**Hand-over note: visit to a neurological rehabilitation clinic**

Their therapists teach stroke and spinal patients to walk again by moving the legs by hand. It takes two people, and they tire within minutes. They want a robotic gait rehabilitation treadmill: the patient walks on a moving belt, partly relieved of body weight in a harness, with both legs led through the step. Other clinics have asked too. We expect 30 a year, each built to order.

**Patient**
- Up to 140 kg, 1.5 to 1.8 m tall, 320 to 480 mm across the hips.
- Relief adjustable up to 60 kg, and steady while walking. The pelvis must be free to rise and fall 40 mm either way.
- Hip 20° back to 30° forward, knee 0 to 65°. Allow for a relaxed leg of 12 kg, 5 kg of it carried at the ankle. Many patients have a dropped foot.
- Belt up to 3 km/h, one stride in 1.5 s or longer.
- Patients arrive in a wheelchair (20 kg, 700 mm wide). One helper brings chair and patient on with no more than 250 N, and the machine lifts the patient out.
- Handrails that take 800 N.

**Staff**
- A therapist sits beside either leg (1,000 N on the seat).
- In a power cut, one person lets the patient down at 100 mm/s or less and can move the legs by hand.

**Room**
- 4.2 × 2.0 m of floor, 3.1 m ceiling, and a 1.2 × 2.1 m door.
- No floor anchors; 1,000 kg at most.
- One 230 V, 16 A socket; 2,850 W.
- IEC 60601-1 applies.

**Money**
- It should sell at about €110,000, so building one may cost €45,000.

**Who makes it**
- We machine, weld and fabricate sheet metal, and assemble and wire in house. Local suppliers offer casting, moulding, plastic forming, printing, gear cutting, upholstery, sewing, coating and electronics.

**Design reasoning**

**What the brief asks in numbers**

- A hanging patient pulls 140 × 9.81 = 1,373 N. I design the hoist for 1,500 N.
- Taking the hip joint at 0.53 and the thigh at 0.245 of body height, the hips lie 795 to 954 mm over the belt and thighs measure 368 to 441 mm.
- 3 km/h at 1.5 s gives a 1.25 m stride. The hip swings 50° in about 0.6 s, peaking near 130°/s. The knee turns 60° in about 0.4 s, peaking near 235°/s.

**1. Holding the patient up without closing the sides**

A portal over the belt would need posts outside the therapists' seats, just where people work and rails swing. I put one tower behind the patient, with a jib reaching forward. The front stays open for the wheelchair.

The rope falls 685 in front of the tower. Two 40 × 80 × 5 jib tubes see 1,500 × 685 / 37,500 mm³ = 27 MPa. The rope also falls between the front and rear levelling feet, so a hanging patient can't tip the machine and it needs no anchors.

Base and tower are separate weldments joined by eight M12 screws. The base is 1,380 wide and passes the door on edge. The tower frame, 2,474 tall, passes lying on its back: 856 wide and 1,418 high over its jib.

**2. Relief that stays steady while the patient bobs**

A 60 kg counterweight would be simple. But at ±40 mm and two bobs a stride it accelerates at 2.8 m/s², so the relief would swing by 170 N.

I use two springs of 2 N/mm pulling on a moving pulley. The rope feels half their force and moves twice as far, so ±40 mm changes the relief by only 40 N. A ball-screw drive on the pulley trims that out. An actuator shifts the springs' lower anchor to set the relief: at full stretch, 340 × 4 / 2 = 680 N, or 69 kg.

For hoisting, the pulley rises onto collars, which take what the springs don't carry, past the trim drive. The winch needs 1,500 N × 44 mm = 66 N m and gives 90. Its drum winds the rope in one layer.

**3. A pelvis that floats**

A side gate would take a therapist's place and need opening for each patient. Instead, four links come through two slots in the tower and carry a beam behind the pelvis.

The links form a parallelogram, so the beam stays upright over ±53 mm. A gas spring gives 1,750 × 151 / 410 = 645 N at the beam, against an estimated 60 kg of beam and legs. Its filling valve allows correction.

A self-locking actuator moves the carriage 300 mm, which puts the hip axis 744 to 1,044 over the belt. If the whole patient sat on that axis, 1.03 m in front of the rails, each rail carriage would see about 2.2 kN, and under 1 kN more from beam and legs. It is rated at 17.8 kN.

Handwheels set each hip arm on its own self-locking screw. The back pad slides, so the patient's hip joints come onto the driven axis.

**4. Driving hips and knees, yet letting them go limp**

A high-ratio gearbox on each joint axis is compact, but costly and stiff to move without power. A ball screw pulling on a lever moves back easily, and a load cell in line with it reads the force directly. There is no brake.

| | Hip | Knee |
|---|---|---|
| Screw force | 650 N | 540 N |
| Lever | 115 mm | 70 mm |
| Rated torque | 55 N m, least over the range | 35 N m, falling to 24 at 80° |
| Top speed | 139°/s | 270°/s |

- **Hip:** a 12 kg leg, centred 0.4 m down and 30° forward, asks 24 N m. The orthosis itself adds an estimated 20.
- **Knee:** 5 kg at the ankle cuff asks 5 × 9.81 × 0.31 = 15 N m with the shank level. The orthosis's own shank and cuffs add an estimated 5.

The cost aim decides two things here. Hips, knees and relief share one drive design, 150 units a year, with two screw lengths. And the ankle has no motor: two 1 N/mm springs lift the forefoot in a sling.

Links are 6061 aluminium, to keep the swinging mass low. The thigh slides from 340 to 500. Its two 30 mm square bars see about 26 MPa at the hip's highest peak, some 230 N m with the leg upright.

**5. A belt a wheelchair can reach**

Stance covers 0.75 m and a shoe 0.3 m, so the 1,417 mm deck is long enough. The 25 mm plywood, faced with waxed phenolic, lies on eight rubber mounts.

With friction at 0.25, the patient asks 343 N × 35 mm = 12 N m of the roller. The drive is rated at 32.

The belt top is 176 over the floor. A ramp rising 1 in 8 takes 160 kg with 195 N, and leaves 890 mm between its kerbs.

**6. Handrails that hold, and clear the legs**

A split clamp grips each 40 × 5 post, so one lever frees both height and swivel. 800 N at the grip's end, 0.82 m from the post, gives 152 MPa in S355.

Below 1,164 mm a pin in the post runs in a groove and keeps the rail nearly straight, away from the thigh.

**7. Power, stopping and cables**

A 3,000 VA isolating transformer feeds everything. With 6.1 A for the belt controller, the loads alone would take the whole 2,850 W, and the transformer's own loss would come on top. So the controller is set to draw 5.2 A at most, or 1,196 W. That still covers 32 N m at 3.3 km/h, some 840 W at the roller; the patient asks only 343 N × 0.833 m/s = 286 W of the belt. Two stop buttons and the computer's watchdog hold in two relays, which enable all drives.

In a power cut, a handle opens the winch brake and a governor limits the fall: 3,600 rpm / 200 on the drum is 83 mm/s.

Leg cables run in conduit from the cover under the jib to the hip arms. Each knee harness loops free and unplugs at the hip.

**Making, at 30 a year**

- **Base and tower:** sawn hollow section and laser-cut plate, welded and powder-coated. Both lift-rail seats are milled in one clamping after welding, because welding pulls them out of line.
- **Joints:** milled or laser-cut aluminium with bored bearing seats; turned stainless shafts.
- **Large covers:** vacuum-formed ABS, since injection moulds would never pay. It asks for draft and generous corners.
- **Cuffs and handrail covers:** laser-sintered PA12, without tools.
- **Handrail tubes:** bent S355.
- **Harness and pads:** cut, sewn and upholstered.
- **Bought:** motors, actuators, ball screws, rails, bearings, gas spring, electronics, belts and buckles.

**Assembly and service**

1. Weld the base; fit feet, rollers, deck and belt.
2. Bolt on the tower; fit the belt motor, lift carriage and weight relief.
3. Fit the electrical panel, front panels and main looms.
4. Hang the pelvis beam, then the hip arms and lower legs.
5. Fit leg covers, handrails, tower covers, benches and ramp.
6. Fit screen and harness.

A hinged door opens the electrical panel while the machine runs. A long key through the ramp and the rear plate tracks the belt under way.

**Check against the brief**

- **Patient size:** met. Hip axis 744 to 1,044 for 795 to 954, thigh 340 to 500 for 368 to 441, hip pads 279 to 549 apart for 320 to 480.
- **140 kg hoist:** met by calculation for the winch, 66 of 90 N m, and the jib, 27 of 235 MPa; spreader and harness are to be proof-loaded. A standing patient rises only 120 mm; a seated one is reached by 900 mm of descent.
- **Relief 60 kg:** met by calculation. The springs alone pull the rope with 62 kg at the pulley's low end, and the trim drive can add 540 / 2 = 270 N to make up for the weight of spreader and harness. Its steadiness while walking is to be tested.
- **Pelvis ±40 mm:** travel met, ±53. Free movement isn't shown: the 60 kg of beam and legs bobs along, and like the counterweight it takes up to 170 N, here from the patient. How much lighter it must get, or whether the links need a drive, has to be worked out before release.
- **Joint ranges:** met. Hip −25 to 40° for −20 to 30°, knee 0 to 80° for 0 to 65°.
- **Relaxed leg:** met by estimate when held still, with about 44 N m of 55 at the hip and 20 of 24 at the knee's weakest angle.
- **3 km/h:** met by the belt, 3.3. Leg tracking at a 1.5 s stride is to be tested, also with spastic patients.
- **Dropped foot:** to be tested.
- **Helper's push:** met by calculation, 195 N and some 30 N of rolling drag, together 225 of the 250.
- **Out of the wheelchair:** missed, and to be tested once changed. The thigh shells stand 684 mm apart at most, so a 700 mm chair stops in front of them and the rope pulls at a slant, which its fairlead allows up to 20°. Lifted so, the patient swings back into the machine's legs. The hip arms must open wider, and the cuffs with their rods and blocks and the foot lifters come off by hand, so that the chair rolls in until the rope hangs plumb; how far has to be worked out, and beyond some 40 mm a side it costs a longer beam and rails.
- **Handrail 800 N:** post met by calculation; arms and clamp to be tested. Missed sideways: the clamp holds an estimated 200 N m, so about 250 N sideways at the hand turns the rail and can let a patient fall. Teeth or an index pin must lock the swivel against 800 × 0.82 = 656 N m, which leaves it fixed steps and may cost the single lever.
- **Therapists' seats:** met, on steel beams: 1,000 N midway between cross members 655 apart gives 3 MPa.
- **Power cut:** lowering at 83 mm/s and moving the legs by hand are both to be tested.
- **Floor and ceiling:** 3.71 × 1.72 m and 2.75 m high, met with the rails forward. Missed with a rail swung square outward: it reaches about 1.4 m from the middle. A stop must end the outward swing at 40°: the rail then reaches 0.96 m from the middle, and with the screen on the other side that makes 0.96 + 1.01 = 1.97 m of the 2.0. How the stop catches the rail at every height has to be worked out, and staff get less room to pass.
- **Door:** met, with the base on edge and the tower on its back: at most 1,418 high in 2,100, and 856 wide in 1,200.
- **Mass:** budget 790 kg. The summed pieces may reach 880, still under 1,000; to be weighed.
- **Supply:** not shown until the transformer's loss is measured. The loads sum to 5.2 + 4.9 + 1.4 = 11.5 A, or 2,645 W, and an estimated 150 W of loss makes 2,795 W of the 2,850. If the loss exceeds 205 W, the belt controller must be set lower.
- **IEC 60601-1:** to be tested.
- **Cost:** not costed. The shared drive, sprung ankle and formed covers serve it, but a priced parts list has to show the €45,000.
- **Weak spots, still open:** the gas spring is a wear part, and makes 4,800 cycles an hour at 1.5 s a stride; its maker must state its life, which sets when to change it. The pelvis straps must be opened before the hip width is set or the patient is let down. Forgotten, they leave the patient hanging on the hip arms, so they need a fastening that then lets go by itself.

The model below still lacks the three changes to hip arms and handrails, a pelvis shown to move freely, and pelvis straps that let go by themselves. Each holds up its release.

design.py (build123d, millimetres) builds the pieces and their assembly, and ends with product, the parts list, where each made piece names the folder of its shop programs. Its other words: bodies: what moves as one, the first standing still; joins: how the copies of a body hold; joints: a tree, each at 0 in the pose drawn; stops: copies that meet at the end of a range; loops: pins that close a linkage; couples: gears, screws, belts and cables; springs: their two ends; cables: drawn only; order: each copy with the way it comes from, and how far; show: about six seconds of the product at work; slings: cloth or cord fast to two bodies; carries: the load of its use; yearly: how many are made in a year; spec: the ratings, loads, sizes and flows of such a product; drives: what moves each axis; tools: tool points with their payload; harnesses: wires and cables with their ends, holds and runs, cut to length. Part 1 of 7:

FILE: design.py
"""Robotic gait rehabilitation treadmill: belt, tower with weight relief, floating pelvis and two driven leg orthoses.

x runs to the patient's left, y to the rear from the tower's front, z up from the floor.
"""
import functools
import math
from contextlib import contextmanager

from build123d import *


# ---------------------------------------------------------------- features
X, Y, Z = Vector(1, 0, 0), Vector(0, 1, 0), Vector(0, 0, 1)
ADD, CUT, KEEP = Mode.ADD, Mode.SUBTRACT, Mode.INTERSECT
BOTH = (-1, 1)
SIDES = {-1: "right", 1: "left"}
CLEAR = {3: 3.4, 4: 4.5, 5: 5.5, 6: 6.6, 8: 9, 10: 11, 12: 13.5, 16: 18}  # clearance holes
PITCH = {3: 0.5, 4: 0.7, 5: 0.8, 6: 1, 8: 1.25, 10: 1.5, 12: 1.75, 16: 2}
CAP_HEAD = {3: 5.5, 4: 7, 5: 8.5, 6: 10, 8: 13, 10: 16, 12: 18}
LEAD_IN_CHAMFER = 0.5
EDGE_BREAK = 0.3  # of the cut edges that a hand meets, on pieces too large for the tumbler; they are drawn square
DRAFT, PROUD = 3, 0.09  # of formed covers: degrees, and how much thicker their tops come out


def square_to(axis, at):
    """Sketch plane: (y, z) across X, (x, z) across Y, (x, y) across Z."""
    return Plane.YZ.offset(at) if axis.X else Plane.XZ.offset(-at) if axis.Y else Plane.XY.offset(at)


def rounded_path(points, radii, closed):
    """Lines through the points, each corner rounded by its radius."""
    corners = []
    for k, (p, r) in enumerate(zip(points, radii)):
        if not r:
            corners.append((p, None, p))
            continue
        a, b = (points[k - 1] - p).normalized(), (points[(k + 1) % len(points)] - p).normalized()
        half = math.radians(a.get_angle(b)) / 2
        corners.append((p + a * (r / math.tan(half)), p + (a + b).normalized() * (r / math.sin(half) - r), p + b * (r / math.tan(half))))
    edges = []
    for k, (start, middle, end) in enumerate(corners):
        if middle is not None:
            edges.append(Edge.make_three_point_arc(start, middle, end))
        onward = corners[(k + 1) % len(corners)][0]
        if (closed or k + 1 < len(corners)) and (onward - end).length > 1e-6:
            edges.append(Edge.make_line(end, onward))
    return Wire(edges)


def outline(*corners):
    """Sketch through corners (u, v) or (u, v, radius)."""
    return Face(rounded_path([Vector(c[0], c[1]) for c in corners], [c[2] if len(c) > 2 else 0 for c in corners], True))


def oblong(u0, u1, v0, v1, r=0):
    return outline((u0, v0, r), (u1, v0, r), (u1, v1, r), (u0, v1, r))


def wrapped(*circles):
    """Sketch of a band drawn anticlockwise round circles (u, v, radius); a negative radius is a hollow, 0 a corner."""
    normals = []
    for a, b in zip(circles, circles[1:] + circles[:1]):
        normals.append(math.atan2(b[1] - a[1], b[0] - a[0]) - math.acos((a[2] - b[2]) / math.dist(a[:2], b[:2])))
    rim = lambda c, t: Vector(c[0] + c[2] * math.cos(t), c[1] + c[2] * math.sin(t))
    edges = []
    for k, c in enumerate(circles):
        t0, t1 = normals[k - 1], normals[k]
        if c[2]:
            turn = (t1 - t0) % math.tau if c[2] > 0 else -((t0 - t1) % math.tau)
            edges.append(Edge.make_three_point_arc(rim(c, t0), rim(c, t0 + turn / 2), rim(c, t1)))
        edges.append(Edge.make_line(rim(c, t1), rim(circles[(k + 1) % len(circles)], t1)))
    return Face(Wire(edges))


def beside(corners, by, closed=True):
    """The corners of the line that runs so far to the left of these."""
    points, moved = [Vector(c[0], c[1]) for c in corners], []
    for k, p in enumerate(points):
        a, b = (p - points[k - 1]).normalized(), (points[(k + 1) % len(points)] - p).normalized()
        if not closed:
            a, b = (b if k == 0 else a), (a if k == len(points) - 1 else b)
        q = p + Z.cross(a + b) * (by / (1 + a.dot(b)))
        r = corners[k][2] if len(corners[k]) > 2 else 0
        moved.append((q.X, q.Y, r and r - by * math.copysign(1, a.cross(b).Z)))
    return moved


def folded(thick, *corners):
    """Section of a bent sheet: one face runs through the corners, the sheet lies to its left."""
    return outline(*corners, *beside(corners, thick, closed=False)[::-1])


def slab(sketch, axis, start, end, mode=ADD):
    extrude(square_to(axis, start) * sketch, amount=end - start, dir=axis, mode=mode)


def block(x0, x1, y0, y1, z0, z1, mode=ADD):
    slab(oblong(x0, x1, y0, y1), Z, z0, z1, mode)


def bosses(d, points, way, length, mode=ADD):
    with Locations(*[Plane(Vector(p), z_dir=way) for p in points]):
        Cylinder(d / 2, length, align=(Align.CENTER, Align.CENTER, Align.MIN), mode=mode)


def holes(d, points, way, depth):
    bosses(d, points, way, depth, CUT)


def blind_holes(d, points, way, depth):
    """They end in the drill's point."""
    holes(d, points, way, depth)
    with Locations(*[Plane(Vector(p) + way * depth, z_dir=way) for p in points]):
        Cone(d / 2, 0, 0.3 * d, align=(Align.CENTER, Align.CENTER, Align.MIN), mode=CUT)


def lead_ins(d, points, way):
    with Locations(*[Plane(Vector(p), z_dir=way) for p in points]):
        Cone(d / 2 + LEAD_IN_CHAMFER, d / 2 - LEAD_IN_CHAMFER, 2 * LEAD_IN_CHAMFER, align=(Align.CENTER, Align.CENTER, Align.MIN), mode=CUT)


def seats(d, points, way, depth):
    """Fitted bores, each with a lead-in at its mouth."""
    holes(d, points, way, depth)
    lead_ins(d, points, way)


def counterbores(m, points, way, depth, sunk):
    holes(CLEAR[m], points, way, depth)
    holes(CAP_HEAD[m] + 1, points, way, sunk)


def countersinks(m, points, way, depth, wider=0):
    holes(CLEAR[m] + wider, points, way, depth)
    with Locations(*[Plane(Vector(p), z_dir=way) for p in points]):
        Cone(1.12 * m, 0.12 * m, m, align=(Align.CENTER, Align.CENTER, Align.MIN), mode=CUT)


def turned(*profile, mode=ADD):
    """Revolves corners (diameter, z) or (diameter, z, radius) about Z."""
    revolve(Plane.XZ * outline(*[(c[0] / 2, *c[1:]) for c in profile]), Axis.Z, mode=mode)


def ring(bore, outside, z0, z1):
    turned((bore, z0), (outside, z0), (outside, z1), (bore, z1))


def hexagon(flats):
    return outline(*[(flats / math.sqrt(3) * math.cos(k * math.pi / 3), flats / math.sqrt(3) * math.sin(k * math.pi / 3)) for k in range(6)])


def box_tube(section, axis, start, end):
    """Hollow section (width, height, wall) about an axis through the origin."""
    w, h, wall = section
    slab(oblong(-w / 2, w / 2, -h / 2, h / 2, 2 * wall), axis, start, end)
    slab(oblong(wall - w / 2, w / 2 - wall, wall - h / 2, h / 2 - wall, wall), axis, start, end, CUT)


def bent_tube(points, radius, d, wall=0):
    points = [Vector(p) for p in points]
    mouth = Plane(points[0], z_dir=points[1] - points[0])
    section = Face(Wire.make_circle(d / 2, mouth), [Wire.make_circle(d / 2 - wall, mouth)] if wall else [])
    sweep(section, rounded_path(points, [0] + [radius] * (len(points) - 2) + [0], False))


def mound(corners, way, rim, height, edge, inset=0, draft=DRAFT):
    """A drafted body with a rounded top on an anticlockwise outline; inset gives the room inside a wall."""
    base = square_to(way, rim) * outline(*beside(corners, inset))
    base = base if base.normal_at().dot(way) > 0 else -base
    body = Solid.extrude_taper(base, way * (height - inset), draft) if draft else Solid.extrude(base, way * (height - inset))
    return body.fillet(edge - inset, max(body.faces(), key=lambda f: f.center().dot(way)).edges())


def grid(xs, ys, zs):
    many = lambda v: v if isinstance(v, (tuple, list, range)) else (v,)
    return [(x, y, z) for x in many(xs) for y in many(ys) for z in many(zs)]


def pair(half, middle=0):
    return (middle - half, middle + half)


def bolt_circle(d, count, z, first=45):
    return [(d / 2 * math.cos(t), d / 2 * math.sin(t), z) for t in (math.radians(first + k * 360 / count) for k in range(count))]


def mirrored(shape):
    with BuildPart() as p:
        add(shape.mirror(Plane.YZ))
    return p.part


# ---------------------------------------------------------------- the list of pieces, their places and their order
PIECES, SHAPES, PLACES, BODIES = {}, {}, {}, {"frame": []}
JOINS, JOINTS, STOPS, LOOPS, COUPLES, DRIVES, SPRINGS, HARNESSES = ([] for _ in range(8))
ORDER, BENCH = [[]], [(Location(), "frame")]
STEEL, TUBE_STEEL, SHEET, SHAFT, STAINLESS = "mild steel S235", "structural steel S355", "steel DC01", "steel C45", "stainless steel 304"
ALU, ALU_SHEET = "aluminium 6061-T6", "aluminium 5052-H32"
WHITE, GREY, BLACK, SHELL, BRIGHT = "#f3f3f6 paint", "#9a9ea8 paint", "#1c1d21 paint", "#f5f5f7 plastic", "aluminium"


def listed(name, entry):
    def enter(make):
        PIECES[name], SHAPES[name] = entry, functools.cache(make)
        return SHAPES[name]
    return enter


def made(name, material, finish, **more):
    return listed(name, {"folder": name.lower().replace(" ", "_"), "material": material, "finish": finish, **more})


def bought(name, sold_as, material, finish, grams, *threads, **more):
    return listed(name, {"bought": sold_as, "material": material, "finish": finish, "grams": grams, **({"threads": list(threads)} if threads else {}), **more})


def thread(male, d, start, way, length, pitch=None):
    return {"male": male, "d": d, "pitch": pitch or PITCH[d], "from": Vector(start), "to": Vector(start) + way * length}


def tapped(d, points, way, length):
    return [thread(False, d, p, way, length) for p in points]


@contextmanager
def within(frame=Location(), body=None):
    """Places and directions count in this frame, and copies belong to this body."""
    BENCH.append((BENCH[-1][0] * frame, body or BENCH[-1][1]))
    yield
    BENCH.pop()


def point(*p):
    return (BENCH[-1][0] * Pos(Vector(*p))).position


def heading(way):
    return point(way) - point(0, 0, 0)


def facing(p, z, x=None):
    return Location(Plane(Vector(p), x_dir=x, z_dir=z))


def way_in(come, travel):
    """From one side, or by a list of moves that count from its place outward."""
    return {"path": [heading(move) for move in come]} if isinstance(come, list) else {"from": heading(come), "travel": travel}


@contextmanager
def group(name, come, travel=None, **more):
    """What is put within is built aside, and then fitted as one."""
    ORDER.append([])
    yield
    steps = ORDER.pop()
    ORDER[-1] += [{"group": name, "steps": steps}, {"put": ["@" + name], **way_in(come, travel), **more}]


def put(name, at=Location(), come=Z, travel=80, body=None, **joins):
    """One step of the order. come: the side it comes from, None to go in with the step before, or how it is laid in place."""
    copies = []
    for place in at if isinstance(at, list) else [at]:
        PLACES.setdefault(name, []).append(BENCH[-1][0] * (place if isinstance(place, Location) else Pos(Vector(place))))
        copies.append(f"{name}-{len(PLACES[name])}")
    BODIES.setdefault(body or BENCH[-1][1], []).extend(copies)
    for kind, others in joins.items():  # a list: one for each copy; a tuple: all of them for every copy
        for k, copy in enumerate(copies):
            JOINS.extend([copy, other, kind] for other in ([others[k]] if isinstance(others, list) else others if isinstance(others, tuple) else [others]))
    if come is None:
        ORDER[-1][-1]["put"] += copies
    elif isinstance(come, (str, dict)):
        ORDER[-1].append({"put": list(copies), **(come if isinstance(come, dict) else {"in_place": come})})
    else:
        ORDER[-1].append({"put": list(copies), **(way_in(come, travel) if ORDER[-1] else {})})
    return copies if isinstance(at, list) else copies[0]


def joint(name, kind, on, at, axis, span=None, moves=None, **more):
    JOINTS.append({"name": name, "type": kind, "on": on, "moves": moves or name, "at": point(at), "axis": heading(axis), **({"range": span} if span else {}), **more})


def stops(name, span, low, high):
    STOPS.extend({"joint": name, "at": end, "between": between} for end, between in zip(span, (low, high)))


# ---------------------------------------------------------------- standard parts
SCREW_KINDS = {"Cap": "ISO4762", "Button": "ISO7380", "Countersunk": "ISO10642", "Set": "ISO4026"}
BUTTON_HEAD = {3: 5.7, 4: 7.6, 5: 9.5, 6: 10.5, 8: 14}
KEY = {3: (2.5, 2, 1.5), 4: (3, 2.5, 2), 5: (4, 3, 2.5), 6: (5, 4, 3), 8: (6, 5, 4), 12: (10, 8, 6)}  # across flats: cap, flat heads, set screw


def make_screw(kind, m, length):
    tip = [(0, -length), (0.8 * m, -length), (m, 0.1 * m - length)]
    if kind == "Cap":
        head, key = [(m, 0), (CAP_HEAD[m], 0), (CAP_HEAD[m], 0.9 * m), (0.9 * CAP_HEAD[m], m), (0, m)], KEY[m][0]
    elif kind == "Button":
        d = BUTTON_HEAD[m]
        head, key = [(m, 0), (d, 0), (d, 0.1 * m), (0.8 * d, 0.4 * m), (0.5 * d, 0.55 * m), (0, 0.55 * m)], KEY[m][1]
    elif kind == "Countersunk":
        head, key = [(m, -0.62 * m), (2.24 * m, 0), (0, 0)], KEY[m][1]
    else:
        head, key = [(m, 0), (0, 0)], KEY[m][2]
    with BuildPart() as p:
        turned(*tip, *head)
        slab(hexagon(key), Z, head[-1][1] - 0.4 * m, head[-1][1], CUT)
    return p.part


def screws(kind, m, length, points, way, body=None, singly=False, patched=False):
    """Screws whose heads bear at the points and whose shanks point along way. Those of covers and settings are locked by a patch, all others by adhesive."""
    name = f"{kind} screw M{m}x{length}, {'nylon patch' if patched or kind == 'Button' else 'thread lock'}"
    if name not in PIECES:
        listed(name, {"bought": f"{SCREW_KINDS[kind]} M{m}x{length}"})(functools.partial(make_screw, kind, m, length))
    lots = [[p] for p in points] if singly else [points]
    return [copy for lot in lots for copy in put(name, [facing(p, -way) for p in lot], -way, length + (25 if singly else 5), body)]


def lock_nut(m, flats, body, high):
    corners = flats * 1.16
    with BuildPart() as p:
        slab(hexagon(flats), Z, 0, high)
        turned((m, 0), (flats, 0), (corners, 0.1 * m), (corners, body - 0.1 * m), (flats, body), (0.94 * flats, body), (0.8 * flats, high), (m, high), mode=KEEP)
    return p.part


@listed("Lock nut M8", {"bought": "ISO7040 M8"})
def make_lock_nut_m8():
    return lock_nut(8, 13, 6.8, 9.2)


@listed("Lock nut M12", {"bought": "ISO7040 M12"})
def make_lock_nut_m12():
    return lock_nut(12, 18, 10.8, 14.4)


BEARING_BORE, BEARING_D, BEARING_W, BEARING_LIP = 20, 42, 12, 36  # 6004
BEARING_SEAT, BEARING_JOURNAL = BEARING_D - 0.01, BEARING_BORE + 0.01  # M7 and k6


@listed("Bearing inner ring", {"bought": "BEARING 6004"})
def make_bearing_inner_ring():
    with BuildPart() as p:
        ring(BEARING_BORE, 27, 0, BEARING_W)
    return p.part


@listed("Bearing outer ring", {"bought": "BEARING 6004"})
def make_bearing_outer_ring():
    with BuildPart() as p:
        ring(27.1, BEARING_D, 0, BEARING_W)
    return p.part


def bearing(mouth, way, housing, shaft_body):
    """Presses a 6004 into the seat that starts at mouth; gives its inner ring."""
    put("Bearing outer ring", facing(mouth, way), -way, 30, press=housing)
    return put("Bearing inner ring", facing(mouth, way), None, body=shaft_body)


SPACER_W = 3


@made("Spacer ring", STAINLESS, "stainless steel")
def make_spacer_ring():
    with BuildPart() as p:
        ring(BEARING_BORE + 0.2, 26, 0, SPACER_W)
    return p.part


def make_spring_pin(d, length):  # its slit is left out
    with BuildPart() as p:
        turned((0.6 * d, 0), (d - 0.6, 0), (d + 0.08, 1), (d + 0.08, length - 1), (d - 0.6, length), (0.6 * d, length))
    return p.part


def spring_pins(d, length, points, way, through, body=None):
    """They are driven in along way until their ends lie at the points, and grip the copies that they pass through."""
    name = f"Spring pin {d}x{length}"
    if name not in PIECES:
        bought(name, f"slotted spring pin ISO 8752 {d} x {length}", "spring steel", "blackened steel", round(d * d * length / 260, 1))(functools.partial(make_spring_pin, d, length))
    return put(name, [facing(p, way) for p in points], -way, length + 5, body, press=through)


PIN_D, PIN_L = 10, 30
CIRCLIPS = {10: (9.6, 1, 0.2), 20: (19, 1.2, 0.8)}  # DIN 471 by shaft: groove, thickness, and the end play left before it


def headed_axle(d, grip, head):
    groove, thick, play = CIRCLIPS[d]
    a, b = grip + play, grip + play + thick + 0.1
    with BuildPart() as p:
        turned((0, -head), (1.3 * d, -head), (1.3 * d, 0), (d, 0), (d, a), (groove, a), (groove, b), (d, b), (d, b + 0.125 * d), (d - 2, b + 0.125 * d + 1), (0, b + 0.125 * d + 1))
    return p.part


def make_circlip(d):
    groove, thick, _ = CIRCLIPS[d]
    with BuildPart() as p:
        ring(groove, 1.25 * d, 0, thick)
        block(0, d, -1.5, 1.5, 0, thick, CUT)
    return p.part


for clip_d, (_, clip_t, _) in CIRCLIPS.items():
    bought(f"Circlip {clip_d}", f"external circlip DIN 471 {clip_d} x {clip_t}", "spring steel", "blackened steel", round(clip_d ** 2 / 300, 1))(functools.partial(make_circlip, clip_d))


def fit_axle(name, d, grip, at=(0, 0, 0), side=1, body=None):
    """Pushes it in along x from one side, and clips it on the other."""
    out = X * side
    axle = put(name, facing(Vector(at) + out * (grip / 2), -out, Z), out, grip + 7, body)
    put(f"Circlip {d}", facing(Vector(at) - out * (grip / 2 + CIRCLIPS[d][2] + 0.05), -out), -out, 0.45 * d, body, snap=axle)


@bought("Pivot pin", f"headed hinge pin {PIN_D} h6 x {PIN_L} with circlip groove, hardened and ground", "bearing steel", "ground steel", 23)
def make_pivot_pin():
    return headed_axle(PIN_D, PIN_L, 2)


def pivot_pin(at, body=None):
    fit_axle("Pivot pin", PIN_D, PIN_L, at, body=body)


def clamping_lever(m, stud, reach):
    """Seat on z = 0, stud below, handle toward +x."""
    hub, high = 2.2 * m, 3 * m
    with BuildPart() as p:
        for x, z, w, h in ((0, 0.68, 0.6, 0.5), (0.3, 0.85, 0.54, 0.42), (0.65, 1.15, 0.62, 0.42), (1, 1.35, 0.66, 0.38)):
            with BuildSketch(Plane((x * reach, 0, z * high), x_dir=Y, z_dir=X)):
                Ellipse(w * hub / 2, h * hub / 2)
        loft()
        turned((0, -stud), (0.8 * m, -stud), (m, 0.1 * m - stud), (m, 0), (1.6 * m, 0), (1.6 * m, 5), (hub, 5), (0.9 * hub, high, 2), (0, high))
    return p.part


RAIL_STUD, THIGH_STUD, CUFF_STUD, KNOB_STUD, THUMB_STUD = 60, 20, 12, 25, 16


@bought("Handrail clamping lever", "adjustable clamping lever M10 x 60, lever 92 mm", "zinc", "black paint", 170, thread(True, 10, (0, 0, 0), -Z, RAIL_STUD))
def make_handrail_clamping_lever():
    return clamping_lever(10, RAIL_STUD, 92)


@bought("Thigh clamping lever", "adjustable clamping lever M8 x 20, lever 45 mm", "zinc", "black paint", 60, thread(True, 8, (0, 0, 0), -Z, THIGH_STUD))
def make_thigh_clamping_lever():
    return clamping_lever(8, THIGH_STUD, 45)


@bought("Cuff clamping lever", "adjustable clamping lever M6 x 12, lever 45 mm", "zinc", "black paint", 35, thread(True, 6, (0, 0, 0), -Z, CUFF_STUD))
def make_cuff_clamping_lever():
    return clamping_lever(6, CUFF_STUD, 45)


def star_knob(d, m, stud):
    with BuildPart() as p:
        turned((0, -stud), (0.8 * m, -stud), (m, 0.1 * m - stud), (m, 0), (0.45 * d, 0), (0.45 * d, 0.25 * d), (d, 0.3 * d), (d, 0.62 * d, 3), (0, 0.62 * d))
        holes(0.4 * d, bolt_circle(1.25 * d, 6, 0), Z, d)
    return p.part


@bought("Shank star knob", "star knob 40, M8 x 25", "PA6", "black plastic", 32, thread(True, 8, (0, 0, 0), -Z, KNOB_STUD))
def make_shank_star_knob():
    return star_knob(40, 8, KNOB_STUD)


@bought("Cuff star knob", "star knob 25, M5 x 16", "PA6", "black plastic", 10, thread(True, 5, (0, 0, 0), -Z, THUMB_STUD))
def make_cuff_star_knob():
    return star_knob(25, 5, THUMB_STUD)


CUFF_NUT_T = 4.7


@listed("Nut M5", {"bought": "ISO4032 M5"})
def make_nut_m5():
    with BuildPart() as p:
        slab(hexagon(8), Z, 0, CUFF_NUT_T)
        holes(5, [(0, 0, 0)], Z, CUFF_NUT_T)
    return p.part


CLINCH_HOLE, CLINCH_BODY = {3: 4.2, 4: 5.4, 5: 6.4}, {3: (6.3, 1.5), 4: (7.9, 2), 5: (8.7, 2)}


def make_clinch_nut(m):
    d, high = CLINCH_BODY[m]
    with BuildPart() as p:
        turned((m, -0.9), (CLINCH_HOLE[m], -0.9), (CLINCH_HOLE[m], 0), (d, 0), (d, high), (m, high))
    return p.part


for clinch_m in CLINCH_HOLE:
    listed(f"Clinch nut M{clinch_m}", {"bought": f"CLINCH M{clinch_m}"})(functools.partial(make_clinch_nut, clinch_m))


def clinch_nuts(m, points, way, sheet):
    """They are pressed into the sheet's back at the points, and stand along way."""
    put(f"Clinch nut M{m}", [facing(p, way) for p in points], way, 5, press=sheet)


def make_standoff(m, length):
    with BuildPart() as p:
        slab(hexagon({3: 5.5, 4: 7, 5: 8}[m]), Z, 0, length)
        bosses(m, [(0, 0, 0)], -Z, 2 * m)
        holes(m, [(0, 0, length)], -Z, 2 * m)
    return p.part


def standoffs(m, length, points, way):
    """Hexagon standoffs that are screwed in at the points and stand along way."""
    name = f"Standoff M{m}x{length}"
    if name not in PIECES:
        bought(name, f"hexagon standoff M{m} x {length}, male and female", "steel", "zinc steel", round(m * m * length / 55, 1),
               thread(True, m, (0, 0, 0), -Z, 2 * m), thread(False, m, (0, 0, length), -Z, 2 * m))(functools.partial(make_standoff, m, length))
    return put(name, [facing(p, way) for p in points], way, 2 * m + 3)


# Profile rails by size: rail height, height over the carriage, carriage width and length, its holes along and across, screws
GUIDES = {15: (15, 28, 34, 61, 26, 26, 4), 20: (17.5, 30, 44, 77.5, 36, 32, 5)}
GUIDE_PITCH, GUIDE_WEB = 60, 9


def guide_holes(length):
    count = int((length - 20) // GUIDE_PITCH)
    return [(k - count / 2) * GUIDE_PITCH for k in range(count + 1)]


def guide_section(size, play=0):
    w, h = size / 2 + play, GUIDES[size][0]
    half = [(w, 0), (w, h - 10), (w - 2, h - 8), (w - 2, h - 6), (w, h - 4), (w, h + play)]
    return outline(*half, *[(-u, v) for u, v in half[::-1]])


def guide_rail(size, length):
    h, m = GUIDES[size][0], GUIDES[size][6]
    with BuildPart() as p:
        slab(guide_section(size), X, -length / 2, length / 2)
        counterbores(m, grid(guide_holes(length), 0, h), -Z, h, h - GUIDE_WEB)
    return p.part


def guide_block_holes(size):
    _, high, _, _, along, across, _ = GUIDES[size]
    return grid(pair(along / 2), pair(across / 2), high)


def guide_block(size):
    _, high, w, length, _, _, m = GUIDES[size]
    with BuildPart() as p:
        block(-length / 2, length / 2, -w / 2, w / 2, 4.5, high)
        slab(guide_section(size, 0.04), X, -length, length, CUT)
        holes(m, guide_block_holes(size), -Z, 7)
    return p.part


CLEVIS_H, CLEVIS_EAR, CLEVIS_FOOT, CLEVIS_SCREWS, EYE_W = 43, 12, 17, (26, 44), 12
FORK_GAP = EYE_W + 0.2


@made("Clevis", ALU, BRIGHT)
def make_clevis():
    """Pin along X at the origin, foot toward +y."""
    end, top = CLEVIS_SCREWS[1] + 9, CLEVIS_FOOT - CLEVIS_H
    with BuildPart() as p:
        slab(outline((-CLEVIS_EAR, -CLEVIS_H), (end, -CLEVIS_H), (end, top, 2), (CLEVIS_EAR, top, 7), (CLEVIS_EAR, CLEVIS_EAR, CLEVIS_EAR), (-CLEVIS_EAR, CLEVIS_EAR, CLEVIS_EAR)), X, *pair(PIN_L / 2))
        block(*pair(FORK_GAP / 2), -20, 20, -18, 20, CUT)
        seats(PIN_D, [(PIN_L / 2, 0, 0)], -X, PIN_L)
        holes(CLEAR[6], grid(0, CLEVIS_SCREWS, top), -Z, CLEVIS_FOOT)
    return p.part


def clevis_holes(pin, up, foot):
    return [Vector(pin) - up * CLEVIS_H + foot * s for s in CLEVIS_SCREWS]


def clevis(pin, up, foot):
    put("Clevis", facing(pin, up, foot.cross(up)), up, 20)
    screws("Cap", 6, 25, [p + up * CLEVIS_FOOT for p in clevis_holes(pin, up, foot)], -up)

# ---------------------------------------------------------------- base and treadmill
BELT_W, BELT_TOP, BELT_T = 700, 176, 2.5
BELT_WANDER, CROWN, CROWN_L = 10, 1, 150  # the belt may run so far under either step plate; the rollers' tapered ends lead it back
ROLLER_D, ROLLER_WALL, ROLLER_YS = 70, 4, (80, -1450)
ROLLER_Z = BELT_TOP - BELT_T - ROLLER_D / 2
BASE_HALF, BASE_FRONT, BASE_REAR, BASE_RIM, BASE_TOP, BASE_WALL = 715, -1560, 700, 40, 222, 4
RAIL, RAIL_X, RAIL_Z, RAIL_REAR = (50, 100, 4), 420, 128, 690
RAIL_TOP, RAIL_IN, RAIL_OUT = RAIL_Z + RAIL[1] / 2, RAIL_X - RAIL[0] / 2, RAIL_X + RAIL[0] / 2
CROSS, CROSS_YS, CROSS_Z, CROSS_HALF = (60, 40, 4), (-1150, -500, 155, 555), 58, 690
FOOT_X, FOOT_YS, FOOT_PAD_T = 650, (-1150, -500, 555), 12
POST_X = 262
BEARER, BEARER_YS, PAD_T, TOWER_BOLT_YS = (80, 100, 4), (125, 680), 15, (150, 375, 480, 595)
TOWER_BOLT_X = POST_X - 16  # inboard of the side ties, where a straight driver reaches
BENCH_X, BENCH_W, BENCH_L, BENCH_Y, BENCH_R = 578, 212, 1190, -595, 32
BENCH_BOARD_T, BENCH_FOAM_T, VINYL_T = 25, 50, 1.5
BENCH_BEAM, BENCH_SCREW_YS, RIVET_NUT_D = (80, 140, 4), (-500, 0, 500), 9
STEP_T, STEP_SCREW_YS, RAMP_SCREW_YS = 4, (-1400, -1000, -600, -200, 200, 550), (-1505, -1535)
DECK_T, FACING_T, FACING_HOLE, DECK_HALF, MOUNT_H = 25, 1.5, 19, 392, 20
DECK_TOP = BELT_TOP - BELT_T - FACING_T
DECK_MOUNTS = grid(pair(368), (-1310, -900, -480, -60), DECK_TOP - DECK_T - MOUNT_H)
HUB_END, FORK_T, FORK_REACH = 376.5, 15, 45
FORK_X = RAIL_IN - FORK_T / 2
HUB_D, HUB_SEAT, HUB_SEAT_L, HUB_FLAT = 58, 62.5, 20, 1.5
TREAD_PITCH, TREAD_BELT_W, ROLLER_TEETH, PINION_TEETH = 8, 12, 48, 22
ROLLER_PULLEY_L = HUB_END - BELT_W / 2 - BELT_WANDER
TREAD_BELT_X = HUB_END - ROLLER_PULLEY_L / 2
FRONT_STEP_TOP, STEP_RIB_T, TREAD_T, TREAD_XS = RAIL_TOP + STEP_T + 10, 6, 4, (484, 688)
COVER_STEPS = {"Front": (FRONT_STEP_TOP, (-1470, -1330)), "Rear": (BASE_TOP, (280, 525))}  # top of the side cover, and the ribs under it
KERB_H, RAMP_MAT_T, END_PLATE_T = 50, 3, 3
# The ramp rises 1 in 8: 195 N take a patient of 140 kg and the chair up it.
RAMP_REAR, RAMP_BEND, RAMP_L, SILL, SILL_Y = -1490, -1580, 1430, (50, 25, 3), -1525
RAMP_RISE = RAIL_TOP / RAMP_L
# The belt is tightened and tracked while it runs: four tubes lead a 6 mm key, 600 long, through ramp and end plate to the axles' screws.
KEY_TUBE_D, KEY_TUBE_WALL, KEY_TUBE_YS, KEY_SLOT = FORK_T, 3, {"Front": (-1825, -1565), "Rear": (260, RAIL_REAR)}, 10
RAMP_RIB_XS = [k * (FORK_X - (KEY_TUBE_D + STEP_T) / 2) / 3 for k in (-3, -1, 1, 3)]
COVER_IN, COVER_PLUG_D, COVER_PLUG_Y, COVER_PLUG_Z = 458, 16, -57, 197
COVER_PLUG = Vector(COVER_IN + (COVER_PLUG_Z - BASE_RIM + 10) * math.tan(math.radians(DRAFT)), COVER_PLUG_Y, COVER_PLUG_Z), -X.rotate(Axis.Y, DRAFT)


@made("Base rail", STEEL, WHITE)
def make_base_rail():
    with BuildPart() as p:
        box_tube(RAIL, Y, BASE_FRONT, RAIL_REAR)
        holes(4, grid(0, STEP_SCREW_YS + RAMP_SCREW_YS, RAIL[1] / 2), -Z, RAIL[2])
    return p.part


@made("Cross member", STEEL, WHITE)
def make_cross_member():
    with BuildPart() as p:
        box_tube(CROSS, X, -CROSS_HALF, CROSS_HALF)
        holes(CLEAR[16], grid(pair(FOOT_X), 0, -CROSS[1] / 2), Z, CROSS[2])
    return p.part


@made("Sill tube", STEEL, WHITE)
def make_sill_tube():
    with BuildPart() as p:
        box_tube(SILL, X, -RAIL_IN, RAIL_IN)
    return p.part


@made("Foot pad", STEEL, WHITE)
def make_foot_pad():
    with BuildPart() as p:
        slab(oblong(-35, 35, -22, 22, 5), Z, -FOOT_PAD_T, 0)
        holes(16, [(0, 0, 0)], -Z, FOOT_PAD_T)
    return p.part


@bought("Levelling foot", "levelling foot M16 x 50, base 80, 800 kg", "steel", "zinc steel", 260, thread(True, 16, (0, 0, 22), Z, 46))
def make_levelling_foot():
    with BuildPart() as p:
        turned((0, 0), (80, 0), (80, 5), (30, 14), (16, 14), (16, 68), (0, 68))
        slab(hexagon(22), Z, 14, 22)
    return p.part


@made("Tower bearer", STEEL, WHITE)
def make_tower_bearer():
    with BuildPart() as p:
        box_tube(BEARER, Y, *BEARER_YS)
    return p.part


@made("Bearer pad", STEEL, WHITE)
def make_bearer_pad():
    with BuildPart() as p:
        slab(oblong(-32, 32, BEARER_YS[0], BEARER_YS[1] - 5, 5), Z, *pair(PAD_T / 2))
        holes(12, grid(TOWER_BOLT_X - POST_X, TOWER_BOLT_YS, -PAD_T / 2), Z, PAD_T)
    return p.part


@made("Bench beam", STEEL, WHITE)
def make_bench_beam():
    with BuildPart() as p:
        box_tube(BENCH_BEAM, Y, CROSS_YS[0] - 30 - BENCH_Y, CROSS_YS[2] + 30 - BENCH_Y)
        holes(RIVET_NUT_D, grid(0, BENCH_SCREW_YS, BENCH_BEAM[1] / 2), -Z, BENCH_BEAM[2])
    return p.part


@bought("Rivet nut", "blind rivet nut M6, flat head, sheet 3-5.5, steel", "steel", "zinc steel", 4.7, thread(False, 6, (0, 0, -10), -Z, 6.5))
def make_rivet_nut():  # as it is before its neck folds up behind the wall
    with BuildPart() as p:
        turned((6, -16.5), (RIVET_NUT_D, -16.5), (RIVET_NUT_D, 0), (13, 0), (13, 1.5), (7.2, 1.5), (7.2, -10), (6, -10))
    return p.part


@made("Base end plate", STEEL, WHITE)
def make_base_end_plate():
    with BuildPart() as p:
        slab(oblong(-RAIL_OUT, RAIL_OUT, BASE_RIM, RAIL_TOP, 8), Y, 0, END_PLATE_T)
        holes(KEY_TUBE_D - 2 * KEY_TUBE_WALL, grid(pair(FORK_X), 0, ROLLER_Z), Y, END_PLATE_T)
    return p.part


def key_tube(end):
    with BuildPart() as p:
        ring(KEY_TUBE_D - 2 * KEY_TUBE_WALL, KEY_TUBE_D, 0, KEY_TUBE_YS[end][1] - KEY_TUBE_YS[end][0])
    return p.part


@made("Rear key tube", STEEL, WHITE)
def make_rear_key_tube():
    return key_tube("Rear")


@made("Front key tube", ALU, GREY)
def make_front_key_tube():
    return key_tube("Front")


@made("Deck tab", STEEL, WHITE)
def make_deck_tab():
    reach = RAIL_IN + DECK_MOUNTS[0][0]
    with BuildPart() as p:
        slab(outline((-22, -30, 12), (reach, -30), (reach, 30), (-22, 30, 12)), Z, -10, 0)
        holes(8, [(0, 0, 0)], -Z, 10)
    return p.part


@bought("Deck mount", "rubber buffer 30 x 20, M8 stud and M8 bush", "rubber NR", "black rubber", 40, thread(True, 8, (0, 0, 0), -Z, 12), thread(False, 8, (0, 0, MOUNT_H), -Z, 11))
def make_deck_mount():
    with BuildPart() as p:
        turned((0, -12), (8, -12), (8, 0), (30, 0), (30, MOUNT_H), (8, MOUNT_H), (8, MOUNT_H - 11), (0, MOUNT_H - 11))
    return p.part


def deck_plan():
    return oblong(-DECK_HALF, DECK_HALF, ROLLER_YS[1] + 45, ROLLER_YS[0] - 68, 10)


@made("Deck", "plywood", "black paint")
def make_deck():
    with BuildPart() as p:
        slab(deck_plan(), Z, -DECK_T, 0)
        countersinks(8, [(x, y, 0) for x, y, _ in DECK_MOUNTS], -Z, DECK_T)
    return p.part


@made("Deck facing", "phenolic laminate", "black plastic")
def make_deck_facing():
    """The belt slides on its waxed face; the deck's screws lie below it and beside the belt."""
    with BuildPart() as p:
        slab(deck_plan(), Z, 0, FACING_T)
        holes(FACING_HOLE, [(x, y, 0) for x, y, _ in DECK_MOUNTS], Z, FACING_T)
    return p.part


@made("Axle fork", STEEL, WHITE)
def make_axle_fork():
    slot = BEARING_BORE / 2 + 0.25
    with BuildPart() as p:
        slab(oblong(-18, FORK_REACH, -25, 25, 4), X, *pair(FORK_T / 2))
        slab(oblong(-30, 22, -slot, slot, 3), X, -FORK_T, FORK_T, CUT)
        holes(CLEAR[8], [(0, FORK_REACH, 0)], -Y, FORK_REACH)
    return p.part


@made("Roller tube", STEEL, "zinc steel")
def make_roller_tube():
    """Drawn precision tube; each end's taper and hub seat are turned in one chucking."""
    end, bore = BELT_W / 2, ROLLER_D - 2 * ROLLER_WALL
    half = [(ROLLER_D, end - CROWN_L), (ROLLER_D - CROWN, end), (HUB_SEAT + 1, end), (HUB_SEAT, end - 0.5), (HUB_SEAT, end - HUB_SEAT_L - 1), (bore, end - HUB_SEAT_L - 1)]
    with BuildPart() as p:
        turned(*half, *[(d, -z) for d, z in half[::-1]])
    return p.part


def roller_hub_blank():
    """The spigot is pressed into the tube below z = 0."""
    spigot, end = HUB_SEAT + 0.08, HUB_END - BELT_W / 2
    with BuildPart() as p:
        turned((BEARING_LIP, -HUB_SEAT_L), (spigot - 2, -HUB_SEAT_L), (spigot, 1 - HUB_SEAT_L), (spigot, 0), (ROLLER_D - CROWN, 0), (ROLLER_D - CROWN, BELT_WANDER), (HUB_D, BELT_WANDER),
               (HUB_D, end - 0.5), (HUB_D - 1, end), (BEARING_D + 1, end), (BEARING_SEAT, end - 0.5), (BEARING_SEAT, end - BEARING_W), (BEARING_LIP, end - BEARING_W))
    return p.part


@made("Roller hub", STEEL, "zinc steel")
def make_roller_hub():
    return roller_hub_blank()


@made("Drive hub", STEEL, "zinc steel")
def make_drive_hub():
    """With a flat for the pulley's set screw."""
    with BuildPart() as p:
        add(roller_hub_blank())
        block(HUB_D / 2 - HUB_FLAT, HUB_D, -HUB_D, HUB_D, BELT_WANDER, HUB_D, CUT)
    return p.part


def over_tread_teeth(teeth):
    return teeth * TREAD_PITCH / math.pi - 1.6


def tread_teeth(teeth, start, length):
    holes(4.8, bolt_circle(over_tread_teeth(teeth) - 1.8, teeth, start, 0), Z, length)


@bought("Roller pulley", f"timing pulley 8M, {ROLLER_TEETH} teeth, for {TREAD_BELT_W} mm belt, plain disc, bore {HUB_D}, tapped M8", "aluminium", BRIGHT, 380,
        thread(False, 8, (HUB_D / 2 + 16, 0, ROLLER_PULLEY_L / 2), -X, 16))
def make_roller_pulley():
    with BuildPart() as p:
        ring(HUB_D + 0.04, over_tread_teeth(ROLLER_TEETH), 0, ROLLER_PULLEY_L)
        tread_teeth(ROLLER_TEETH, 0, ROLLER_PULLEY_L)
        holes(8, [(0, 0, ROLLER_PULLEY_L / 2)], X, 70)
    return p.part


@made("Roller axle", SHAFT, "bright steel")
def make_roller_axle():
    with BuildPart() as p:
        bosses(BEARING_BORE, [(1 - RAIL_IN, 0, 0)], X, 2 * RAIL_IN - 2)
        holes(8, grid(pair(FORK_X), -BEARING_BORE, 0), Y, 2 * BEARING_BORE)
    return p.part


@bought("Running belt", "endless treadmill belt 700 x 3280 x 2.5, PVC on polyester", "rubber", "#232528 rubber", 6200)
def make_running_belt():
    with BuildPart() as p:
        for r, mode in ((ROLLER_D / 2 + BELT_T, ADD), (ROLLER_D / 2, CUT)):
            slab(wrapped(*[(y, 0, r) for y in ROLLER_YS]), X, *pair(BELT_W / 2), mode)
    return p.part


@made("Left step plate", ALU_SHEET, WHITE)
def make_left_step_plate():
    edge, notch = BELT_W / 2 + 2, RAIL_IN - 10
    with BuildPart() as p:
        slab(outline((edge, RAMP_REAR + 1, 3), (RAIL_OUT, RAMP_REAR + 1, 3), (RAIL_OUT, RAIL_REAR + 3, 3), (notch, RAIL_REAR + 3, 3), (notch, 24, 3), (edge, 10, 3)), Z, 0, STEP_T)
        countersinks(4, grid(RAIL_X, STEP_SCREW_YS, STEP_T), -Z, STEP_T, 0.5)
    return p.part


@made("Right step plate", ALU_SHEET, WHITE)
def make_right_step_plate():
    return mirrored(make_left_step_plate())


def key_slots(low, high):
    """Where the key passes a layer that lies from low to high over the ramp's underside; y runs up the slope from the toe."""
    slope = math.atan(RAMP_RISE)
    ends = [round((ROLLER_Z + dz - above * math.cos(slope)) / math.sin(slope)) for dz, above in zip(pair(KEY_SLOT / 2), (high, low))]
    return [oblong(*pair(KEY_SLOT / 2, x), *ends, 4) for x in pair(FORK_X)]


RAMP_SLOPE = Pos(0, RAMP_BEND - RAMP_L, 0) * Rot(math.degrees(math.atan(RAMP_RISE)), 0, 0)


@made("Ramp", ALU_SHEET, GREY)
def make_ramp():
    with BuildPart() as p:
        slab(folded(STEP_T, (RAMP_BEND - RAMP_L, 0), (RAMP_BEND, RAIL_TOP, 8), (RAMP_REAR, RAIL_TOP)), X, -RAIL_OUT, RAIL_OUT)
        countersinks(4, grid(pair(RAIL_X), RAMP_SCREW_YS, RAIL_TOP + STEP_T), -Z, STEP_T)
        for slot in key_slots(0, STEP_T):
            extrude(RAMP_SLOPE * slot, amount=2 * STEP_T, both=True, mode=CUT)
    return p.part


@made("Ramp rib", ALU_SHEET, GREY)
def make_ramp_rib():
    start, end = 65, RAMP_L - 5
    with BuildPart() as p:
        slab(outline((start, 0), (end, 0), (end, RAMP_RISE * end), (start, RAMP_RISE * start)), X, *pair(STEP_T / 2))
    return p.part


@made("Ramp kerb", ALU_SHEET, GREY)
def make_ramp_kerb():
    """It stands on the floor and keeps a wheelchair's castors on the ramp."""
    with BuildPart() as p:
        slab(outline((0, 0), (RAMP_L, 0), (RAMP_L, RAIL_TOP + STEP_T + KERB_H, 30), (0, STEP_T + KERB_H, 30)), X, *pair(STEP_T / 2))
    return p.part


@made("Ramp mat", "rubber", "black rubber")
def make_ramp_mat():
    with BuildPart() as p:
        slab(oblong(*pair(RAIL_OUT - 15), 15, RAMP_L, 10), Z, 0, RAMP_MAT_T)
        for slot in key_slots(STEP_T, STEP_T + RAMP_MAT_T):
            slab(slot, Z, 0, RAMP_MAT_T, CUT)
    return p.part


def step_rib(end):
    """Welded to the base rail, it carries the tread under the side cover's flat end."""
    top, root = COVER_STEPS[end][0] - BASE_WALL - TREAD_T, RAIL_TOP - 10
    with BuildPart() as p:
        slab(outline((RAIL_OUT, root - 80), (TREAD_XS[1], top - 30, 5), (TREAD_XS[1], top), (TREAD_XS[0], top), (TREAD_XS[0], root, 8), (RAIL_OUT, root)), Y, *pair(STEP_RIB_T / 2))
    return p.part


@made("Front step rib", STEEL, WHITE)
def make_front_step_rib():
    return step_rib("Front")


@made("Rear step rib", STEEL, WHITE)
def make_rear_step_rib():
    return step_rib("Rear")


def step_tread(inner_end, outer_end, corner):
    with BuildPart() as p:
        slab(outline((TREAD_XS[0], inner_end, 5), (TREAD_XS[1], inner_end, 5), (TREAD_XS[1], outer_end, corner), (TREAD_XS[0], outer_end, 20)), Z, *pair(TREAD_T / 2))
    return p.part


@made("Front tread", STEEL, WHITE)
def make_front_tread():
    return step_tread(-1250, BASE_FRONT + 26, 50)


@made("Rear tread", STEEL, WHITE)
def make_rear_tread():
    return step_tread(195, BASE_REAR - 27, 145)


def side_cover_body(inset):
    """Flat on top, with a ledge toward the belt and a step down at the front."""
    plan = [(COVER_IN, BASE_FRONT, 40), (BASE_HALF, BASE_FRONT, 70), (BASE_HALF, BASE_REAR, 170), (COVER_IN, BASE_REAR, 40)]
    ledge, rim = RAIL_TOP + STEP_T, BASE_RIM - 10
    side = [(BASE_FRONT - 20, 0), (BASE_REAR + 20, 0), (BASE_REAR + 20, BASE_TOP), (-1208, BASE_TOP, 60), (-1270, FRONT_STEP_TOP, 40), (BASE_FRONT - 20, FRONT_STEP_TOP)]
    with BuildPart() as p:
        add(Solid.extrude_taper(square_to(Z, rim) * outline(*beside(plan, inset)), Z * BASE_TOP, DRAFT))
        slab(outline(*beside(side, inset)), X, 0, 2 * BASE_HALF, KEEP)
        top = [f for f in p.faces() if f.normal_at().Z > 0.5]
        fillet([e for f in top for e in f.edges() if sum(e in g.edges() for g in top) == 1], 14 - inset)
        add(mound([(380, BASE_FRONT + 3, 30), (560, BASE_FRONT + 3, 30), (560, BASE_REAR - 3, 30), (380, BASE_REAR - 3, 30)], Z, rim, ledge - rim, 10, inset))
    return p.part


@made("Left side cover", "ABS", SHELL)
def make_left_side_cover():
    with BuildPart() as p:
        add(side_cover_body(0))
        add(side_cover_body(BASE_WALL), mode=CUT)
        block(RAIL_OUT + 1, 2 * BASE_HALF, 2 * BASE_FRONT, 2 * BASE_REAR, BASE_RIM, 2 * BASE_TOP, KEEP)
        holes(18, grid(BENCH_X, [BENCH_Y + y for y in BENCH_SCREW_YS], BASE_TOP), -Z, BASE_WALL)
        holes(COVER_PLUG_D, [COVER_PLUG[0] + COVER_PLUG[1]], -COVER_PLUG[1], BASE_WALL + 2)
    return p.part


@made("Right side cover", "ABS", SHELL)
def make_right_side_cover():
    return mirrored(make_left_side_cover())


@bought("Cover plug", f"hole plug {COVER_PLUG_D}, flat head, panel {BASE_WALL}, nylon", "PA6", "grey plastic", 1)
def make_cover_plug():
    d = COVER_PLUG_D
    with BuildPart() as p:
        turned((0, 0), (d - 2.5, 0), (d - 2.5, -10), (d - 1, -10), (d + 0.8, -BASE_WALL - 0.4), (d, -BASE_WALL), (d, 0), (d + 4, 0), (d + 4, 1.5, 1), (0, 1.5))
        for way in (X, Y):
            slab(oblong(-1, 1, -10, -1), way, -d, d, CUT)
    return p.part


def pad_plan(w, length, r):
    return [(-w / 2, -length / 2, r), (w / 2, -length / 2, r), (w / 2, length / 2, r), (-w / 2, length / 2, r)]


@made("Bench board", "plywood", WHITE)
def make_bench_board():
    with BuildPart() as p:
        slab(outline(*beside(pad_plan(BENCH_W, BENCH_L, BENCH_R), VINYL_T)), Z, -BENCH_BOARD_T, 0)
        countersinks(6, grid(0, BENCH_SCREW_YS, 0), -Z, BENCH_BOARD_T)
    return p.part


FOAM_EDGE, VINYL_LAP = 10, 5


def cushion(plan, foam, inset, below):
    return mound(plan, Z, -below, below + foam + VINYL_T, FOAM_EDGE + VINYL_T, inset, draft=0)

def upholstery(plan, foam):
    with BuildPart() as p:
        add(cushion(plan, foam, 0, VINYL_LAP))
        add(cushion(plan, foam, VINYL_T, VINYL_LAP), mode=CUT)
    return p.part


@made("Bench foam", "foam", "grey foam")
def make_bench_foam():
    with BuildPart() as p:
        add(cushion(pad_plan(BENCH_W, BENCH_L, BENCH_R), BENCH_FOAM_T, VINYL_T, 0))
    return p.part


@made("Bench cover", "leather", "#22262e leather")
def make_bench_cover():
    return upholstery(pad_plan(BENCH_W, BENCH_L, BENCH_R), BENCH_FOAM_T)


PIPING_D = 4


@bought("Bench piping", f"vinyl upholstery piping {PIPING_D}, 2.75 m", "leather", "#22262e leather", 35)
def make_bench_piping():  # its tape lies in the seam and is left out
    off = (FOAM_EDGE + VINYL_T + PIPING_D / 2) * math.cos(math.radians(45))
    path = Pos(0, 0, BENCH_FOAM_T - FOAM_EDGE + off) * outline(*beside(pad_plan(BENCH_W, BENCH_L, BENCH_R), FOAM_EDGE + VINYL_T - off)).outer_wire()
    with BuildPart() as p:
        sweep(Face(Wire.make_circle(PIPING_D / 2, Plane(path @ 0, z_dir=path % 0))), path)
    return p.part


def fit_base():
    cross = tuple(put("Cross member", grid(0, CROSS_YS, CROSS_Z)))
    rails = put("Base rail", grid(pair(RAIL_X), 0, RAIL_Z), weld=cross)
    bearers = put("Tower bearer", grid(pair(POST_X), 0, RAIL_Z), weld=cross[2:])
    put("Bearer pad", [Pos(s * POST_X, 0, RAIL_TOP + PAD_T / 2) * Rot(0, 90 - 90 * s, 0) for s in BOTH], weld=bearers)
    beams = put("Bench beam", grid(pair(BENCH_X), BENCH_Y, BASE_TOP - BASE_WALL - BENCH_BEAM[1] / 2), weld=cross[:3])
    put("Base end plate", (0, RAIL_REAR, 0), Y, weld=tuple(rails))
    put("Rear key tube", [facing((x, KEY_TUBE_YS["Rear"][0], ROLLER_Z), Y) for x in pair(FORK_X)], weld=rails)
    JOINS.extend([f"Rear key tube-{k}", "Base end plate-1", "weld"] for k in (1, 2))
    put("Foot pad", grid(pair(FOOT_X), FOOT_YS, CROSS_Z - CROSS[1] / 2), -Z, 20, weld=[cross[CROSS_YS.index(y)] for y in FOOT_YS] * 2)
    put("Deck tab", [Pos(p) * Rot(0, 0, 180 * (p[0] < 0)) for p in DECK_MOUNTS], weld=[rails[p[0] > 0] for p in DECK_MOUNTS])
    ends = [Pos(0, y, ROLLER_Z) * Rot(0, 0, turn) for y, turn in zip(ROLLER_YS, (0, 180))]
    put("Axle fork", [end * Pos(x, 0, 0) for end in ends for x in pair(FORK_X)], weld=rails + rails[::-1])
    put("Sill tube", (0, SILL_Y, RAIL_TOP - SILL[1] / 2), weld=tuple(rails))
    for s, rail in zip(BOTH, rails):
        for end, (top, ys) in COVER_STEPS.items():
            ribs = put(f"{end} step rib", [Pos(0, y, 0) * Rot(0, 0, 90 - 90 * s) for y in ys], X * s, weld=rail)
            put(f"{end} tread", Pos(0, 0, top - BASE_WALL - TREAD_T / 2) * Rot(0, 90 - 90 * s, 0), weld=tuple(ribs))
    for s, beam in zip(BOTH, beams):
        put("Rivet nut", grid(s * BENCH_X, [BENCH_Y + y for y in BENCH_SCREW_YS], BASE_TOP - BASE_WALL), travel=25, crimp=beam)
    put("Levelling foot", grid(pair(FOOT_X), FOOT_YS, 0), -Z)
    for end, name, hub in zip(ends, ("belt", "idler roller"), ("Drive hub", "Roller hub")):
        with within(end, name):
            with group(name, -Y, 40):
                tube = put("Roller tube", facing((0, 0, 0), X))
                hubs = [put(piece, facing((s * BELT_W / 2, 0, 0), X * s, Z), X * s, press=tube) for s, piece in zip(BOTH, ("Roller hub", hub))]
                if name == "belt":
                    put("Roller pulley", facing((HUB_END - ROLLER_PULLEY_L, 0, 0), X, Z), X, glue=hubs[1])  # with retaining compound
                    screws("Set", 8, 16, [(TREAD_BELT_X, 0, HUB_D / 2 - HUB_FLAT + 16)], -Z)
                for s, housing in zip(BOTH, hubs):
                    bearing((s * HUB_END, 0, 0), X * -s, housing, "frame")
                put("Roller axle", come=X, travel=800, body="frame")
                for s in BOTH:
                    put("Spacer ring", facing((s * HUB_END, 0, 0), X * s), X * s, body="frame")
            screws("Cap", 8, 55, grid(pair(FORK_X), FORK_REACH, 0), -Y, "frame", patched=True)
            joint(name, "hinge", "frame", (0, 0, 0), X * (-1 if name == "belt" else 1))
    put("Deck mount", DECK_MOUNTS)
    with group("deck", Z, 80):
        put("Deck facing", (0, 0, DECK_TOP), glue=put("Deck", (0, 0, DECK_TOP)))
    screws("Countersunk", 8, 35, [(x, y, DECK_TOP) for x, y, _ in DECK_MOUNTS], -Z)
    put("Running belt", (0, 0, ROLLER_Z), "wound")  # it is endless: rollers and deck are slid through it as they go in
    COUPLES.append({"follows": "idler roller", "drive": "belt", "between": ["Roller tube-2", "Roller tube-1"], "belt": "Running belt-1"})
    for side in SIDES.values():
        put(f"{side.title()} step plate", (0, 0, RAIL_TOP))
    screws("Countersunk", 4, 10, grid(pair(RAIL_X), STEP_SCREW_YS, RAIL_TOP + STEP_T), -Z)


def fit_base_covers():
    seat = BASE_TOP + BENCH_BOARD_T
    for s, side in SIDES.items():
        cover = put(f"{side.title()} side cover", come=[Z * 45, X * s * 320])
        at, out = (Vector(s * v.X, v.Y, v.Z) for v in COVER_PLUG)
        put("Cover plug", facing(at, out), out, 15, snap=cover)
        with within(Pos(s * BENCH_X, BENCH_Y, seat)):
            board = put("Bench board")
            screws("Countersunk", 6, 45, grid(0, BENCH_SCREW_YS, 0), -Z, patched=True)
            vinyl = put("Bench cover", glue=put("Bench foam", rests=board))  # the pad lies on hook-and-loop tape, and peels off the screws
            put("Bench piping", travel=20, sew=vinyl)
    with group("ramp", Z, 60):
        ramp, toe = put("Ramp"), RAMP_BEND - RAMP_L
        ribs = put("Ramp rib", grid(RAMP_RIB_XS, toe, 0), -Z, weld=ramp)
        put("Front key tube", [facing((x, KEY_TUBE_YS["Front"][0], ROLLER_Z), Y) for x in pair(FORK_X)], -Z, 150, weld=ribs[::3])
        put("Ramp kerb", grid(pair(RAIL_OUT + STEP_T / 2), toe, 0), weld=ramp)
        put("Ramp mat", RAMP_SLOPE * Pos(0, 0, STEP_T), glue=ramp)
    screws("Countersunk", 4, 10, grid(pair(RAIL_X), RAMP_SCREW_YS, RAIL_TOP + STEP_T), -Z)


# ---------------------------------------------------------------- ball-screw drive of hips, knees and relief
# It lies along +z from its upper pin; the motor stands at +y and turns the nut through a belt.
SCREW_D, SCREW_LEAD, NUT_D, THIN_BEARING_D, THIN_BEARING_W = 12, 5, 25, 37, 7
HOUSING_Z, HOUSING_T, HOUSING_R, EAR_T, BELL_T, BELL_CIRCLE = 152, 18, 27, 6, 12, 44.5
HOUSING_END = HOUSING_Z + HOUSING_T
THIN_BEARING_SEAT, NUT_JOURNAL = THIN_BEARING_D - 0.01, NUT_D + 0.01  # M7 and k6
MOTOR_D, MOTOR_L, MOTOR_OFFSET, MOTOR_CIRCLE, MOTOR_PILOT, MOTOR_SHAFT = 42, 90, 47.5, 33, 22, 8
MOTOR_FACE = HOUSING_END - EAR_T
NUT_TEETH, BELT_PITCH, PULLEY_L, DRIVE_BELT_W = 36, 3, 17, 9
